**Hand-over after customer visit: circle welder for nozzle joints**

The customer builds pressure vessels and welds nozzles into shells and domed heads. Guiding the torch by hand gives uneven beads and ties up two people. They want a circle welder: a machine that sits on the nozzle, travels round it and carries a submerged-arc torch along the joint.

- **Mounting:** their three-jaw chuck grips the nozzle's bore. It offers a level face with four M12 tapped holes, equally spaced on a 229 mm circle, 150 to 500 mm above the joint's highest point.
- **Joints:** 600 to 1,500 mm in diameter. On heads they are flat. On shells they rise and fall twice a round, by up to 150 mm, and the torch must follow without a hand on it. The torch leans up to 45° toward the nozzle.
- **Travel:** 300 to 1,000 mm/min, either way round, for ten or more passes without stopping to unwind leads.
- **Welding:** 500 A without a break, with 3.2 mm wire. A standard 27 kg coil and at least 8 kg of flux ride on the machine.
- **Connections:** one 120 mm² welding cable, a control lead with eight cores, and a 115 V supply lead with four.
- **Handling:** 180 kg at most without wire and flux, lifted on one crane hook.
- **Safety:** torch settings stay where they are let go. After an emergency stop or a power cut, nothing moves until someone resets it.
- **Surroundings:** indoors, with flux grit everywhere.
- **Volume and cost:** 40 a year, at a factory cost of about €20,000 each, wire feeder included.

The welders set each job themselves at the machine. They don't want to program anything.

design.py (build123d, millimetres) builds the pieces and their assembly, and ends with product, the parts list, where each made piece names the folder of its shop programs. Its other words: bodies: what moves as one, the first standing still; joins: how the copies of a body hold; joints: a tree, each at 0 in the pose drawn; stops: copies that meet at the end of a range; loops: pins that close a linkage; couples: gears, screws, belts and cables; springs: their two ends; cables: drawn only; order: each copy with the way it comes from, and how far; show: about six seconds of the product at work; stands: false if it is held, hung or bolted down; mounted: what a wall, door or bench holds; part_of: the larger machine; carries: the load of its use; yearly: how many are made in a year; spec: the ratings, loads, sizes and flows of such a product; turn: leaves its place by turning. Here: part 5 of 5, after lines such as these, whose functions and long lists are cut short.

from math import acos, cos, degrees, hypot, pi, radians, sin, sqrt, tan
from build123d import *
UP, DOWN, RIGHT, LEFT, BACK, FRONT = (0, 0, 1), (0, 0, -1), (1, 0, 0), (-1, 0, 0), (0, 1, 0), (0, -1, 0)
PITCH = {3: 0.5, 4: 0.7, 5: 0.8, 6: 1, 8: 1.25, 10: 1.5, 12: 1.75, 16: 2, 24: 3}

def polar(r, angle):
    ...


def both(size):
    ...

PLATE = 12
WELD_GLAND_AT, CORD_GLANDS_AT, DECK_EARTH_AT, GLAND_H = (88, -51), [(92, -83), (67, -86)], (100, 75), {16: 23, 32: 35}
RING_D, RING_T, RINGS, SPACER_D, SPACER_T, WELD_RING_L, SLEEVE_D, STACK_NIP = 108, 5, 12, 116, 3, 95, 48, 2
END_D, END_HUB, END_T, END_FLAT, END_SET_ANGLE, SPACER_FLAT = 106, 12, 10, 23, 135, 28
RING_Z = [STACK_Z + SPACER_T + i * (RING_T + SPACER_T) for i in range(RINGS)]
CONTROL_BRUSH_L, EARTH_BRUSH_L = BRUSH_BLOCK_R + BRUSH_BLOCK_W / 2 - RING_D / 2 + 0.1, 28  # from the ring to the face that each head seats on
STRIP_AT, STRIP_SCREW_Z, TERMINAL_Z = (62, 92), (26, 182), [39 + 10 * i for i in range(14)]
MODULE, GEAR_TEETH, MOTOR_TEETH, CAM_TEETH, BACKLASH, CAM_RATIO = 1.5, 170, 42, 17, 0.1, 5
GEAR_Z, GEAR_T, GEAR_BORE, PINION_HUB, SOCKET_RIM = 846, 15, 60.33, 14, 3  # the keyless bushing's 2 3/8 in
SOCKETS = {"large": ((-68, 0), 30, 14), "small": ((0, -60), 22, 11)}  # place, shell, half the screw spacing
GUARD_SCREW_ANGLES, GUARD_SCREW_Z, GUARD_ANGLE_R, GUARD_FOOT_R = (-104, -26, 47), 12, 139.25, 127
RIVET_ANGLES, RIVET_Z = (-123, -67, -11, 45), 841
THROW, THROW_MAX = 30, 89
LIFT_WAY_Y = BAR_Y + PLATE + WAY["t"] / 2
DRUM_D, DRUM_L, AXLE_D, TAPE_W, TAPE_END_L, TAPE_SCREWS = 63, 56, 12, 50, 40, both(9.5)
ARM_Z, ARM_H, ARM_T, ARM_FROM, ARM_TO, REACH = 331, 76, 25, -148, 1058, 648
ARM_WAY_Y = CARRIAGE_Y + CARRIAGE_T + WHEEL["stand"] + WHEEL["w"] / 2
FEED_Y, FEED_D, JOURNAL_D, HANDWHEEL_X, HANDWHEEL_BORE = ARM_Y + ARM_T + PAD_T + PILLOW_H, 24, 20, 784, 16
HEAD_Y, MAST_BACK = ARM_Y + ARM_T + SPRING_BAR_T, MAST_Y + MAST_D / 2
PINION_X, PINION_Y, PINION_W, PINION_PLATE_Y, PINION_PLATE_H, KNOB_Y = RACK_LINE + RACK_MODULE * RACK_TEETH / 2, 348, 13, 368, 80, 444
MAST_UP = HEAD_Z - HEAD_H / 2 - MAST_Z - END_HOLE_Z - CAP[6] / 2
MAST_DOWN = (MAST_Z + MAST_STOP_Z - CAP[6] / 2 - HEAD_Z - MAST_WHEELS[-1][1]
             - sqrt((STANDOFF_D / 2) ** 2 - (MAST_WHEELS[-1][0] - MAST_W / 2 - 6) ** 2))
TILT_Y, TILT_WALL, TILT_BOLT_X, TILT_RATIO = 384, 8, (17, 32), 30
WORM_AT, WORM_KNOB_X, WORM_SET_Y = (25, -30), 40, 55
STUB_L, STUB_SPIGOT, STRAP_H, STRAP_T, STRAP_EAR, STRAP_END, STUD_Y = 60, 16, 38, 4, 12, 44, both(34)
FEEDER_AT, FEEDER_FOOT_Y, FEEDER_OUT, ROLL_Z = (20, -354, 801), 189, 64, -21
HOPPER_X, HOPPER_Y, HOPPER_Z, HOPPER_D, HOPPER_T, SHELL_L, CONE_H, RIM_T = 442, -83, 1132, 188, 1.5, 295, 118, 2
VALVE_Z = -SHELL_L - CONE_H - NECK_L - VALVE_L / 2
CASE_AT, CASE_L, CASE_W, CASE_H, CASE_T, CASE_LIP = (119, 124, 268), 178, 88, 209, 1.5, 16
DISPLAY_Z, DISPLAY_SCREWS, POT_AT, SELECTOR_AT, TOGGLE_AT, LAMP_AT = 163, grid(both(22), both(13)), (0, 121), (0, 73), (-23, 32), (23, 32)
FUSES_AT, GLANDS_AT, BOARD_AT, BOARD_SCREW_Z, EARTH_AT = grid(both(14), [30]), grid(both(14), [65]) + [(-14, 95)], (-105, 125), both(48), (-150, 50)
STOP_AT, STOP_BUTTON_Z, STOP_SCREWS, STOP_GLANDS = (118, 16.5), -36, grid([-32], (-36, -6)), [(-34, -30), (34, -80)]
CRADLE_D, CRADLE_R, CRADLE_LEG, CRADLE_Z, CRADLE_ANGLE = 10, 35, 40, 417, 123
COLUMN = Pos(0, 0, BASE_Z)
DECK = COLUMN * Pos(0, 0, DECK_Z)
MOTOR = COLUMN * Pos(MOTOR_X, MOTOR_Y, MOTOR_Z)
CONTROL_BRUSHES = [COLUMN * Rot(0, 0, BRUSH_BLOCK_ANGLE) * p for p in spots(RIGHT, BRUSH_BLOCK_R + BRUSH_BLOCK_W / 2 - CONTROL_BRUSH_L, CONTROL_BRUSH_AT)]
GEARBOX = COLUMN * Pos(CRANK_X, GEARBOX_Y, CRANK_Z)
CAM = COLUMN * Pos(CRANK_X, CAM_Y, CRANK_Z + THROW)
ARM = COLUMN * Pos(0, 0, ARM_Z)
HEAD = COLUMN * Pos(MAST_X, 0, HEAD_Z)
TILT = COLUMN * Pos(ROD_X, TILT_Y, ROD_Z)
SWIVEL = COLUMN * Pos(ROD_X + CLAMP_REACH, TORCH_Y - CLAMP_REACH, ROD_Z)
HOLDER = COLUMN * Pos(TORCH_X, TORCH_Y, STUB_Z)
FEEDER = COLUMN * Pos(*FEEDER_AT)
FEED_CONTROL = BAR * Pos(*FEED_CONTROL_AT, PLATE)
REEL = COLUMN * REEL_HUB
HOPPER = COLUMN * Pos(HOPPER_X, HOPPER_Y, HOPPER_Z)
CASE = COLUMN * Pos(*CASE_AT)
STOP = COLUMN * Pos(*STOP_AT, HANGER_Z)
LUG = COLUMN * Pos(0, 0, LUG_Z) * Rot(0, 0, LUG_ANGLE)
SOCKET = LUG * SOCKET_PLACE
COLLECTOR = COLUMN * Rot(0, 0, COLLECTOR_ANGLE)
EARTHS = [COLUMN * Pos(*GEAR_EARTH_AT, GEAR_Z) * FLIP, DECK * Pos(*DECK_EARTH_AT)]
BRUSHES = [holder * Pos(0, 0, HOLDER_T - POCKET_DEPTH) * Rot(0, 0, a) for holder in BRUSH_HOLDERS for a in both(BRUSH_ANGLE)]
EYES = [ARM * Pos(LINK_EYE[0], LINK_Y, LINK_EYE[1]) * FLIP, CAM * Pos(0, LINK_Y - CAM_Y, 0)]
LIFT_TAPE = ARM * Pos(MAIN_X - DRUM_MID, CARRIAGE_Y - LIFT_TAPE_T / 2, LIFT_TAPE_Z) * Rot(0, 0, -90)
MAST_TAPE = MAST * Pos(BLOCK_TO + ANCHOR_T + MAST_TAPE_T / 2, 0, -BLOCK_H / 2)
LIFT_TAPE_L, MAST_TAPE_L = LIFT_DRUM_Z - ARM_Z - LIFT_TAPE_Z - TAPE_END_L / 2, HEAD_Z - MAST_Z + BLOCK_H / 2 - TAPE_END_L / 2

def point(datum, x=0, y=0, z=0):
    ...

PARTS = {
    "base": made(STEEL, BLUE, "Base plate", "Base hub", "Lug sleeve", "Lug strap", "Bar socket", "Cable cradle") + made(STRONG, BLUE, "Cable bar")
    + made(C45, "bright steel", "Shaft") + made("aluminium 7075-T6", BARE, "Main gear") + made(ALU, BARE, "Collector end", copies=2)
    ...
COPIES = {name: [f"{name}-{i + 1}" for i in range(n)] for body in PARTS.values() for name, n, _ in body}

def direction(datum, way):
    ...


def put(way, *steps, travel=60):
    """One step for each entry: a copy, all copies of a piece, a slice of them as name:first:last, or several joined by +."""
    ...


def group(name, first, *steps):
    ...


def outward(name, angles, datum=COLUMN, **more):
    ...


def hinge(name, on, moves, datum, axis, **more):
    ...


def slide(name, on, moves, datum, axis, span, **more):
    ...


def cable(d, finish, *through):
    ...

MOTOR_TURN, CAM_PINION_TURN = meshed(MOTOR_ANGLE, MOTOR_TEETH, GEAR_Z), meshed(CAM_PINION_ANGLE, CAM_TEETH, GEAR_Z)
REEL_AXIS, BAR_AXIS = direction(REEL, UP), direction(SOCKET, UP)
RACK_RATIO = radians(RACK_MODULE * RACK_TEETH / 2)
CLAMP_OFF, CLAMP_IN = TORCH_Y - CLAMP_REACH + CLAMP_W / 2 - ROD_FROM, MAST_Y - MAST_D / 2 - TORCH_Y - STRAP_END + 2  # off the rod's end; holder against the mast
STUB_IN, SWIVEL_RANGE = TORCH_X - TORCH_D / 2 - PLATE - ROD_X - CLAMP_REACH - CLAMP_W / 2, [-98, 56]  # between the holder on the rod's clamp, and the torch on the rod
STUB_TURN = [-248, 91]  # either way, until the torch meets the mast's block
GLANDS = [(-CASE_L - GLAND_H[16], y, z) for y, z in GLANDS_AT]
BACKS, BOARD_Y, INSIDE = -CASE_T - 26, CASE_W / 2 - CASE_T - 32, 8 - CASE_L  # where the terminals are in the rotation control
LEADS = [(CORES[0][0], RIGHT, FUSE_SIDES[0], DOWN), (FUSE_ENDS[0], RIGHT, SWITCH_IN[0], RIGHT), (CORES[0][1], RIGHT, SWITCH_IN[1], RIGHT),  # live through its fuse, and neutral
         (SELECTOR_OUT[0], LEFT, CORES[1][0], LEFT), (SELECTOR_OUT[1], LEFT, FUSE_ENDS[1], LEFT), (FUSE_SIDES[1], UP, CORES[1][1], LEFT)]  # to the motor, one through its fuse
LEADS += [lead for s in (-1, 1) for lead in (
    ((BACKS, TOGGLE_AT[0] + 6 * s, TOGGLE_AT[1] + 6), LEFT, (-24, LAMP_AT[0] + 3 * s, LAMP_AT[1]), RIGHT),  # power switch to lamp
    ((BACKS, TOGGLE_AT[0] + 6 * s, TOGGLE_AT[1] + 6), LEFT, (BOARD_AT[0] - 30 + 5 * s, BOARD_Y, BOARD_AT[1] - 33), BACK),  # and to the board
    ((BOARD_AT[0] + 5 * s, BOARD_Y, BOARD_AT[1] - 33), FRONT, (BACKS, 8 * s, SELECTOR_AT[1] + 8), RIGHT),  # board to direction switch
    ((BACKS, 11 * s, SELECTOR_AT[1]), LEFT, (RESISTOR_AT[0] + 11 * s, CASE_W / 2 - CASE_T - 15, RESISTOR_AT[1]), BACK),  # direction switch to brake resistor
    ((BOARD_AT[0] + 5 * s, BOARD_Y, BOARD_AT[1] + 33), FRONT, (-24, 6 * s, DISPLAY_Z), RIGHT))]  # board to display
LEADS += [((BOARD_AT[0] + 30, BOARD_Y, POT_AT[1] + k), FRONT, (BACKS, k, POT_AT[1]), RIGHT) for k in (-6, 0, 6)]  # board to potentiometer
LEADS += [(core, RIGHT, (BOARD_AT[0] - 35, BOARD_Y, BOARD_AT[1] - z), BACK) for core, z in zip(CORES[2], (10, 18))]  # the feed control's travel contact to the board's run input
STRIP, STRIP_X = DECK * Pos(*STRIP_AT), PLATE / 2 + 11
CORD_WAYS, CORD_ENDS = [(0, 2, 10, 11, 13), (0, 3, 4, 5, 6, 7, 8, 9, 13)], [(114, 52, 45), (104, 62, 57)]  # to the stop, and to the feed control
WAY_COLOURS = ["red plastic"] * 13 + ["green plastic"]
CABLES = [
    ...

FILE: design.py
    *[cable(1.5, colour, ("housing", brush, (0, 0, CONTROL_BRUSH_L + 4), (1, -1, 0)), ("housing", COLUMN, (124, 0, z), BACK),
            ("housing", STRIP, (STRIP_X, -5, t), LEFT)) for brush, z, t, colour in zip(CONTROL_BRUSHES, RING_Z, TERMINAL_Z[2:], WAY_COLOURS[2:])],  # brushes to terminals
    *[cable(1.5, WAY_COLOURS[way], ("housing", STRIP, (STRIP_X, 5, TERMINAL_Z[way]), (1, -2, 0)), ("housing", DECK, end, FRONT))
      for ways, end in zip(CORD_WAYS, CORD_ENDS) for way in ways],  # terminals to the cores of both cords
    *[cable(7, "black rubber", ("housing", DECK, start, FRONT), ("housing", DECK, (124, -10, start[2]), FRONT), ("housing", DECK, (*at, GLAND_H[16]), DOWN),
            ("housing", DECK, (*at, -PLATE), DOWN), ("housing", *end))
      for start, at, end in zip(CORD_ENDS, CORD_GLANDS_AT, ((STOP, (-68, *STOP_GLANDS[0]), RIGHT), (FEED_CONTROL, (-80, 307, 230), FRONT)))],
    cable(7, "black rubber", ("housing", STOP, (-68, *STOP_GLANDS[1]), LEFT), ("housing", COLUMN, (-70, 62, 360), LEFT), ("housing", CASE, GLANDS[0], RIGHT), ("housing", CASE, (INSIDE, *GLANDS_AT[0]), RIGHT)),

    cable(7, "black rubber", ("housing", CASE, (INSIDE, *GLANDS_AT[1]), LEFT), ("housing", CASE, GLANDS[1], LEFT), ("housing", COLUMN, (-165, 40, 600), UP), ("housing", MOTOR, (-82, -225, -33), RIGHT)),
    cable(7, "black rubber", ("housing", FEED_CONTROL, (-150, 307, 240), BACK), ("housing", COLUMN, (-80, -10, 390), (-1, 3, 0)), ("housing", COLUMN, (-112, 85, 370), BACK),
          ("housing", CASE, GLANDS[2], RIGHT), ("housing", CASE, (INSIDE, *GLANDS_AT[2]), RIGHT)),  # travel starts and stops with the arc
    cable(7, "black rubber", ("housing", FEED_CONTROL, (-165, 290, 256), UP), ("housing", FEEDER, (-25, 150, -286), UP)),
    *[cable(1.5, "red plastic", ("housing", CASE, a, out), ("housing", CASE, b, way)) for a, out, b, way in LEADS],
    cable(1.5, "green plastic", ("base", COLUMN, (*SOCKETS["small"][0], GEAR_Z), DOWN), ("base", EARTHS[0], (5, 0, 1), LEFT)),  # earth: gear and shaft,
    cable(1.5, "green plastic", ("housing", STRIP, (STRIP_X, 5, TERMINAL_Z[13]), (1, -1, -2)), ("housing", EARTHS[1], (-3, 4, 1), DOWN)),  # housing,
    cable(1.5, "green plastic", ("housing", CASE, (INSIDE, *GLANDS_AT[0]), RIGHT), ("housing", CASE, (EARTH_AT[0], CASE_W / 2 - 10, EARTH_AT[1]), BACK)),  # and rotation control
]

ORDER = (
    put(None, "Base plate") + put(UP, "Base hub", "Chuck washer", "Chuck bolt")
    + group("shaft", "Shaft", put(DOWN, "Shaft plug", "O-ring-1"), put(UP, "O-ring-2"))
    + put(UP, "Flange bearing-1 + Flange bearing ring-1", "@shaft") + put(RIGHT, "Cross bolt") + put(LEFT, "Cross nut") + put(BACK, "Hub set screw") + put(FRONT, "Bearing set screw-1")
    + group("housing", "Housing tube", put(DOWN, "Housing bush-1", "Lower plate", "Tube screw:1:4"), put(UP, "Housing bush-2", "Top plate", "Tube screw:5:8"), put(LEFT, "Gas plug"),
            put(BACK, "Bar support"), put(DOWN, "Support bolt"))
    + put(UP, "@housing", "Flange bearing-2 + Flange bearing ring-2") + put(DOWN, "Bearing washer:1:2", *COPIES["Bearing bolt"], travel=80) + put(UP, *COPIES["Bearing washer"][2:], *COPIES["Bearing nut"]) + put(LEFT, "Bearing set screw-2")
    + group("collector", "Collector end-1", put(UP, "Collector sleeve", "Tie sleeve", *[f"{n}-{i + 1}" for i in range(RINGS) for n in ("Ring spacer", "Control ring")],
                                                "Ring spacer-13", "Welding ring", "Notched spacer", "Collector end-2", "Wire sleeve", "Tie rod", "Tie washer:3:4", "Tie lock washer", "Tie nut:3:4"),
            put(DOWN, "Tie washer:1:2", "Tie nut:1:2"))
    + put(UP, "@collector") + outward("Collector set screw", both(END_SET_ANGLE), COLLECTOR) + put(UP, "Inlet lug", "Inlet washer", "Inlet screw")
    + group("post", "Post insulator", put(UP, "Brush post"), put(DOWN, "Post washer", "Post bolt"), put(FRONT, "Cable lug", "Cable washer", "Cable bolt"))
    + put(DOWN, "Welding gland") + put(UP, "Deck gland", "Deck earth eye", "Deck earth screw", "@post") + put(DOWN, "Insulator bolt")
    + put(UP, "Brush block") + put(DOWN, "Brush block bolt") + put((1, -1, 0), "Control brush")
    + put(RIGHT, *COPIES["Brush holder"], "Holder cover", "Attachment bar", "Attachment screw") + put(UP, "Holder bolt")
    + [step for i, brush in enumerate(BRUSHES) for step in put(direction(brush, RIGHT), f"Brush-{i + 1}", f"Brush spring-{i + 1}")] + put(RIGHT, "Pigtail eye", "Pigtail screw")
    + put(UP, "Guard angle", "Angle screw", "Strip support") + put(DOWN, "Strip bolt") + put(RIGHT, "Terminal strip", "Strip screw")
    + group("motor", "Gearmotor + Gearmotor shaft", put(RIGHT, "Motor plate", "Motor screw"), put(UP, "Motor pinion"), put(direction(MOTOR_TURN, LEFT), "Motor set screw"))
    + group("drive", "Main plate", put(RIGHT, "End plate", "Gearbox + Gearbox input + Gearbox output"), put(UP, "Cam pinion"), put(direction(CAM_PINION_TURN, RIGHT), "Cam pinion set screw"),
            put(RIGHT, "Motor plate bolt"), put(LEFT, "End plate bolt", "Gearbox washer", "Gearbox bolt", "Earth brush", "Motor plate nut:1:4", "@motor"),
            put(LEFT, *COPIES["Motor plate nut"][4:], travel=30))
    + put(LEFT, "@drive") + put(DOWN, "Frame bolt")
    + group("gear", "Main gear", put(UP, "Keyless bushing", "Feeder socket + Supply socket", "Socket screw"), put(DOWN, "Gear earth eye", "Gear earth screw")) + put(UP, "@gear", "Gas fitting")
    + group("case", "Control case", put(LEFT, "Potentiometer + Potentiometer shaft", "Direction switch + Direction switch shaft", "Power switch", "Supply fuse + Motor fuse + Cable gland"),
            put(RIGHT, "Pilot lamp + Display", "Display screw", "Panel nut:1:2", "Bush nut + Gland nut", "Speed knob + Direction knob"), put(BACK, "Speed knob set screw + Direction knob set screw"),
            put(LEFT, "Panel nut-3", "Display nut"), put(FRONT, "Speed board", "Brake resistor"), put(BACK, "Board screw", "Earth screw", "Resistor screw"), put(FRONT, "Earth nut", "Resistor nut"))
    + group("controls", "Control hanger", put(DOWN, "Control cover", "Hanger screw"), put(RIGHT, "@case", travel=220), put(FRONT, "Cover screw:1:6"), put(UP, "Cover screw-7"),
            put(DOWN, "Cover screw-8", "Stop station + Stop button"), put(UP, "Station screw"))
    + put(RIGHT, "@controls", "Control spacer") + put(UP, "Hanger bolt")
    + put(BACK, "Slide bar", "Bar bolt", "Lift way", "Lift way screw")
    + group("carriage", "Carriage", put(FRONT, "V-wheel:1:4 + Wheel bush:1:4", "Wheel bolt:1:4"), put(BACK, "V-wheel:5:8 + Wheel bush:5:8", "Wheel bolt:5:8"))
    + put(BACK, "Lift stop:3:4") + put(UP, "Lift stop screw:3:4") + put(DOWN, "@carriage", "Lift stop:1:2", "Lift stop screw:1:2")
    + group("arm", "Arm", put(BACK, "Pillow pad", "Lead nut"), put(RIGHT, "Lead screw", "Pillow block-2 + Pillow ring-2", "Handwheel"), put(LEFT, "Pillow block-1 + Pillow ring-1"),
            put(BACK, "Pillow set screw"), put(DOWN, "Handwheel set screw"), put(FRONT, "Pillow screw", "Arm way", "Arm way bolt"), put(UP, "Arm stop-1"), put(DOWN, "Arm stop-3"))
    + put(LEFT, "@arm", travel=1300) + put(UP, "Arm stop-2", "Nut post-2") + put(DOWN, "Arm stop-4", "Nut post-1") + put(BACK, "Lead nut screw")
    + group("cam", "Cam block", put(UP, "Cam screw", "Cam end-2", "Cam rod", "Cam knob"), put(DOWN, "Cam end-1"), put(FRONT, "Cam rod set screw"), put(RIGHT, "Cam knob set screw"), put(BACK, "Cam base", "Cam base screw"))
    + put(BACK, "@cam") + put(RIGHT, "Cam block set screw")
    + group("link", "Link", put(DOWN, "Link nut-1", "Rod end-1 + Lower ball"), put(UP, "Link nut-2", "Rod end-2 + Upper ball"))
    + put(BACK, "Crank spacer + Link spacer", "@link", "Crank pin + Link bolt")
    + put(BACK, "Spring bar", "Mast carriage") + put(FRONT, "Carriage bolt") + put(BACK, "Mast wheel + Mast wheel bush", "Mast wheel bolt")
    + group("mast", "Mast", put(BACK, "Mast way", "Mast way screw", "Rack"), put(FRONT, "Rack screw"), put(UP, "Mast stop nut"), put(LEFT, "Mast stop"))
    + put(UP, "@mast") + put(DOWN, "Mast block") + put(FRONT, "Block screw") + put(RIGHT, "Tape anchor", "Anchor screw")
    + group("pinion", "Pinion plate", put(FRONT, "Pinion bush", "Rack pinion"), put(BACK, "Drag plunger", "Lock knob", "Height knob"), put(UP, "Height knob set screw", "Pinion guard", "Pinion guard screw"))
    + put(BACK, "Pinion post", "@pinion", "Pinion plate screw")
    + put(DOWN, "Tilt bracket", "Tilt bolt") + put(BACK, "Worm unit + Worm hub + Worm shaft") + put(FRONT, "Worm screw", "Lock block", "Lock block screw", "Torch rod")
    + put(LEFT, "Lock lever") + put(RIGHT, "Rod set screw", "Tilt knob") + put(DOWN, "Tilt knob set screw")
    + put(FRONT, "Rod clamp") + put(UP, "Clamp washer", "Stub clamp", "Clamp bolt") + put(DOWN, "Clamp knob")

    + group("holder", "Torch holder", put(LEFT, "Holder stub"), put(RIGHT, "Strap stud"))
    + group("torch", "Torch body", put(UP, "Torch lug", "Torch insulator", "Torch adaptor"), put(DOWN, "Torch plug", "Contact tip", "Flux body", "Flux cone", "Cone nut"), put(LEFT, "Thumbscrew"),
            put(BACK, "Plug pin"), put((-1, 1, 0), "Torch liner screw"))
    + put(RIGHT, "@holder", "@torch", "Torch strap", "Wing nut")
    # The springs are hooked on once the slides have their full weight, and the lock knob and the link hold them.
    + put(RIGHT, "Mast spring drum + Mast spring + Mast spring end", "Mast spring screw") + put(BACK, "Mast spring axle") + put(FRONT, "Mast axle bolt")
    + put(LEFT, "Lift spring drum + Lift spring + Lift spring end", "Lift spring axle") + put(RIGHT, "Lift axle bolt") + put(FRONT, "Lift spring screw")
    + group("feeder", "Feeder bracket", put(BACK, "Bracket foot"), put(FRONT, "Feeder insulator", "Wire feeder + Feed roll"), put(BACK, "Insulating bush", "Feeder washer", "Feeder bolt"), put(RIGHT, "Feeder adaptor"), put(BACK, "Feeder liner screw"))
    + put(FRONT, "@feeder") + put(DOWN, "Bracket bolt")
    + group("guard", "Lower guard", put(UP, "Upper guard"), outward("Guard rivet", RIVET_ANGLES))
    + put(UP, "@guard") + outward("Guard washer", GUARD_SCREW_ANGLES) + outward("Guard screw", GUARD_SCREW_ANGLES)
    + group("reel", "Reel foot", put(UP, "Reel arm"), put(REEL_AXIS, "Reel spindle + Reel"), put(direction(REEL, DOWN), "Reel washer", "Reel nut"))
    + put(FRONT, "Control plate", "Hopper support", "@reel") + put(UP, "Stack screw") + put(DOWN, "Stack nut")
    + put(FRONT, "Feed control") + put(DOWN, "Feed control bolt")
    + put(RIGHT, "Hoop block") + put(LEFT, "Hoop block screw") + put(UP, "Hopper hoop") + put(FRONT, "Hoop lever")
    + group("hopper", "Hopper cone", put(DOWN, "Hopper neck"), put(UP, "Hopper shell", "Screen ledge", "Hopper rim"), put(DOWN, "Flux valve + Valve lever", "Hose barb"))
    + group("screen", "Screen", put(UP, "Screen handle"), put(DOWN, "Handle bolt")) + put(UP, "@hopper", "@screen")
    + group("lug", "Lug sleeve", put(UP, "Lug strap"), put(direction(LUG, FRONT), "Bar socket"), put(direction(SOCKET, LEFT), "Socket nut")) + put(UP, "@lug")
    + outward("Lug screw", (90, -90), LUG) + outward("Lug nut", (90, -90), LUG)
    + group("cable bar", "Cable bar", put(direction(SOCKET, (*polar(1, CRADLE_ANGLE), 0)), "Cable cradle")) + put(BAR_AXIS, "@cable bar") + put(direction(SOCKET, LEFT), "Socket bolt")
)

product = {
    "name": "Circle welder",
    "yearly": 40,
    "pieces": {name: entry for body in PARTS.values() for name, _, entry in body},
    "bodies": {body: [c for name, _, _ in parts for c in COPIES[name]] for body, parts in PARTS.items()},
    "joins": [[f"{a}-1", f"{b}-1", "weld"] for a, b in (
        ("Base hub", "Base plate"), ("Lug strap", "Lug sleeve"), ("Bar socket", "Lug strap"), ("Socket nut", "Bar socket"), ("Cable cradle", "Cable bar"), ("Bracket foot", "Feeder bracket"), ("Reel arm", "Reel foot"),
        ("Hopper neck", "Hopper cone"), ("Hopper shell", "Hopper cone"), ("Screen ledge", "Hopper shell"), ("Hopper rim", "Hopper shell"))]  # MIG; TIG on the hopper
    + [["Torch lug-1", "Torch body-1", "solder"],
       ["Housing bush-1", "Housing tube-1", "press"], ["Housing bush-2", "Housing tube-1", "press"], ["Pinion bush-1", "Pinion plate-1", "press"],
       ["Holder stub-1", "Torch holder-1", "press"], ["Torch plug-1", "Torch body-1", "press"], ["Plug pin-1", "Torch body-1", "press"], ["Plug pin-1", "Torch plug-1", "press"],
       ["Keyless bushing-1", "Shaft-1", "clamp"], ["Keyless bushing-1", "Main gear-1", "clamp"], ["Hoop block-1", "Hopper hoop-1", "clamp"],
       ["Tie sleeve-1", "Collector end-1", "glue"], ["Tie sleeve-2", "Collector end-1", "glue"], ["Wire sleeve-1", "Collector end-2", "glue"],
       ["Hopper rim-1", "Hopper hoop-1", "rests"], ["Screen-1", "Screen ledge-1", "rests"]]
    + [[clip, f"Brush holder-{i // 2 + 1}", "snap"] for i, clip in enumerate(COPIES["Brush spring"])],
    "joints": [
        hinge("orbit", "base", "housing", COLUMN, UP),
        hinge("motor", "housing", "motor shaft", MOTOR, UP, holds_by=["Gearmotor-1", "Gearmotor shaft-1"]),
        hinge("cam drive", "housing", "cam pinion", CAM_PINION_TURN, UP),
        hinge("crank", "housing", "crank", GEARBOX, BACK),
        slide("throw", "crank", "cam frame", CAM, UP, [-THROW, THROW_MAX - THROW]),
        hinge("cam knob", "cam frame", "cam screw", CAM, UP, range=[t * 360 / PITCH[10] for t in (-THROW, THROW_MAX - THROW)]),
        hinge("link", "cam frame", "link", EYES[1], BACK),
        slide("lift", "housing", "carriage", ARM * Pos(0, LIFT_WAY_Y), UP, [-THROW - THROW_MAX, THROW_MAX - THROW]),
        slide("reach", "carriage", "arm", ARM * Pos(0, ARM_WAY_Y), RIGHT, [-REACH, 0]),
        hinge("handwheel", "arm", "lead screw", ARM * Pos(0, FEED_Y), RIGHT, range=[-REACH * 360 / PITCH[FEED_D], 0]),
        slide("height", "arm", "mast", HEAD * Pos(0, MAST_BACK), UP, [-MAST_DOWN, MAST_UP]),
        hinge("height knob", "arm", "rack pinion", HEAD * Pos(PINION_X, PINION_PLATE_Y), BACK, range=[-MAST_DOWN / RACK_RATIO, MAST_UP / RACK_RATIO], holds_by=["Lock knob-1", "Pinion plate-1"]),
        hinge("tilt", "mast", "rod", TILT, BACK, holds_by=["Worm unit-1", "Worm hub-1"]),
        hinge("tilt knob", "mast", "worm", TILT * Pos(0, *WORM_AT), RIGHT),
        # With its clamp turned to the rod's inner side and the torch tilted, the arm comes in to a circle of 254 mm.
        slide("rod clamp", "rod", "rod clamp", TILT, BACK, [-CLAMP_OFF, CLAMP_IN], type="turn-slide", comes_out=True, holds_by=["Rod clamp-1", "Torch rod-1"]),
        hinge("swivel", "rod clamp", "stub clamp", SWIVEL, UP, range=SWIVEL_RANGE, holds_by=["Clamp washer-1", "Stub clamp-1"]),
        slide("stub", "stub clamp", "torch", HOLDER, RIGHT, {"slide": [-STUB_IN, STUB_L - STUB_IN], "turn": STUB_TURN}, type="turn-slide", comes_out=True, holds_by=["Stub clamp-1", "Holder stub-1"]),
        hinge("speed", "housing", "speed knob", CASE * Pos(0, *POT_AT), RIGHT, range=[-1800, 1800], holds_by=["Potentiometer-1", "Potentiometer shaft-1"]),
        hinge("direction", "housing", "direction knob", CASE * Pos(0, *SELECTOR_AT), RIGHT, range=[-45, 45], holds_by=["Direction switch-1", "Direction switch shaft-1"]),
        slide("emergency stop", "housing", "stop button", STOP * Pos(0, 0, STOP_BUTTON_Z), RIGHT, [-5, 0], holds_by=["Stop station-1", "Stop button-1"]),
        hinge("flux", "housing", "valve lever", HOPPER * Pos(0, 0, VALVE_Z), FRONT, range=[0, 90], holds_by=["Flux valve-1", "Valve lever-1"]),
        hinge("reel", "housing", "reel", REEL, REEL_AXIS, holds_by=["Reel spindle-1", "Reel-1"]),
        hinge("wire feed", "housing", "feed roll", FEEDER * Pos(0, 0, ROLL_Z), BACK),
    ],
    "loops": [{"between": ["link", "carriage"], "at": point(EYES[0]), "axis": BACK}],
    "couples": [
        {"follows": "orbit", "drive": "motor", "ratio": MOTOR_TEETH / GEAR_TEETH, "between": ["Main gear-1", "Motor pinion-1"]},
        {"follows": "cam drive", "drive": "orbit", "ratio": GEAR_TEETH / CAM_TEETH, "between": ["Cam pinion-1", "Main gear-1"]},
        {"follows": "crank", "drive": "cam drive", "ratio": -1 / CAM_RATIO, "between": ["Gearbox output-1", "Gearbox input-1"]},
        {"follows": "throw", "drive": "cam knob", "ratio": PITCH[10] / 360, "between": ["Cam block-1", "Cam screw-1"]},
        {"follows": "reach", "drive": "handwheel", "ratio": PITCH[FEED_D] / 360, "between": ["Lead nut-1", "Lead screw-1"]},
        {"follows": "height", "drive": "height knob", "ratio": RACK_RATIO, "between": ["Rack-1", "Rack pinion-1"]},
        {"follows": "tilt", "drive": "tilt knob", "ratio": 1 / TILT_RATIO, "between": ["Worm hub-1", "Worm shaft-1"]},
    ],
    "stops": [
        {"joint": "throw", "at": -THROW, "between": ["Cam end-2", "Cam block-1"]}, {"joint": "throw", "at": THROW_MAX - THROW, "between": ["Cam end-1", "Cam block-1"]},
        {"joint": "reach", "at": 0, "between": ["Arm stop-1", "V-wheel-6"]}, {"joint": "reach", "at": -REACH, "between": ["Arm stop-2", "V-wheel-8"]},
        {"joint": "height", "at": MAST_UP, "between": ["Block screw-1", "Mast carriage-1"]}, {"joint": "height", "at": -MAST_DOWN, "between": ["Mast stop-1", "Mast wheel bush-2"]},
    ],
    "springs": [
        {"copy": "Lift spring-1", "from": ["carriage", point(LIFT_TAPE, z=TAPE_END_L / 2)], "to": ["housing", point(LIFT_TAPE, z=TAPE_END_L / 2 + LIFT_TAPE_L)]},
        {"copy": "Mast spring-1", "from": ["mast", point(MAST_TAPE, z=TAPE_END_L / 2)], "to": ["arm", point(MAST_TAPE, z=TAPE_END_L / 2 + MAST_TAPE_L)]},
    ],
    "order": ORDER,
    "cables": CABLES,
    "show": [{"move": {"height knob": 80 / RACK_RATIO, "flux": 90}, "seconds": 1}, {"move": {"flux": 0}, "seconds": 0.5},
             {"move": {"motor": 360 * GEAR_TEETH / MOTOR_TEETH, "wire feed": 2880, "reel": 360}, "seconds": 5, "steady": True}, {"move": {"flux": 90}, "seconds": 0.5}],
    "carries": [{"on": ["Reel-1"], "newtons": 265}, {"on": ["Hopper cone-1"], "newtons": 110}, {"on": ["Cable bar-1"], "newtons": 60}],  # wire, flux, and the supply cables
    "spec": {"grams": 160000, "volts": 115, "watts": 62, "mates": [["Base plate-1", "PCD 229"], ["Flux valve-1", "G3/4"]],
             "work": [{"drive": "motor", "by": "motor", "out": "orbit", "travel": 360 * MOTOR_TEETH / GEAR_TEETH, "newtons": 55000, "rated": 40000}],  # brushes, seals and cables, and the cam at full throw with one ply of its spring broken
             "loads": [{"on": "Lug strap-1", "newtons": 2000, "way": UP}],  # the whole machine on a hoist
             "flows": [{"of": "flux", "in": point(HOPPER, z=-SHELL_L - CONE_H - 5), "out": point(HOPPER, z=VALVE_Z - 50), "open": {"flux": 0}, "shut": {"flux": 90}, "bore": 15}]},
    "stands": False,
    "mounted": ["Base plate-1", *COPIES["Chuck bolt"]],
    "part_of": "three-jaw nozzle chuck",
}
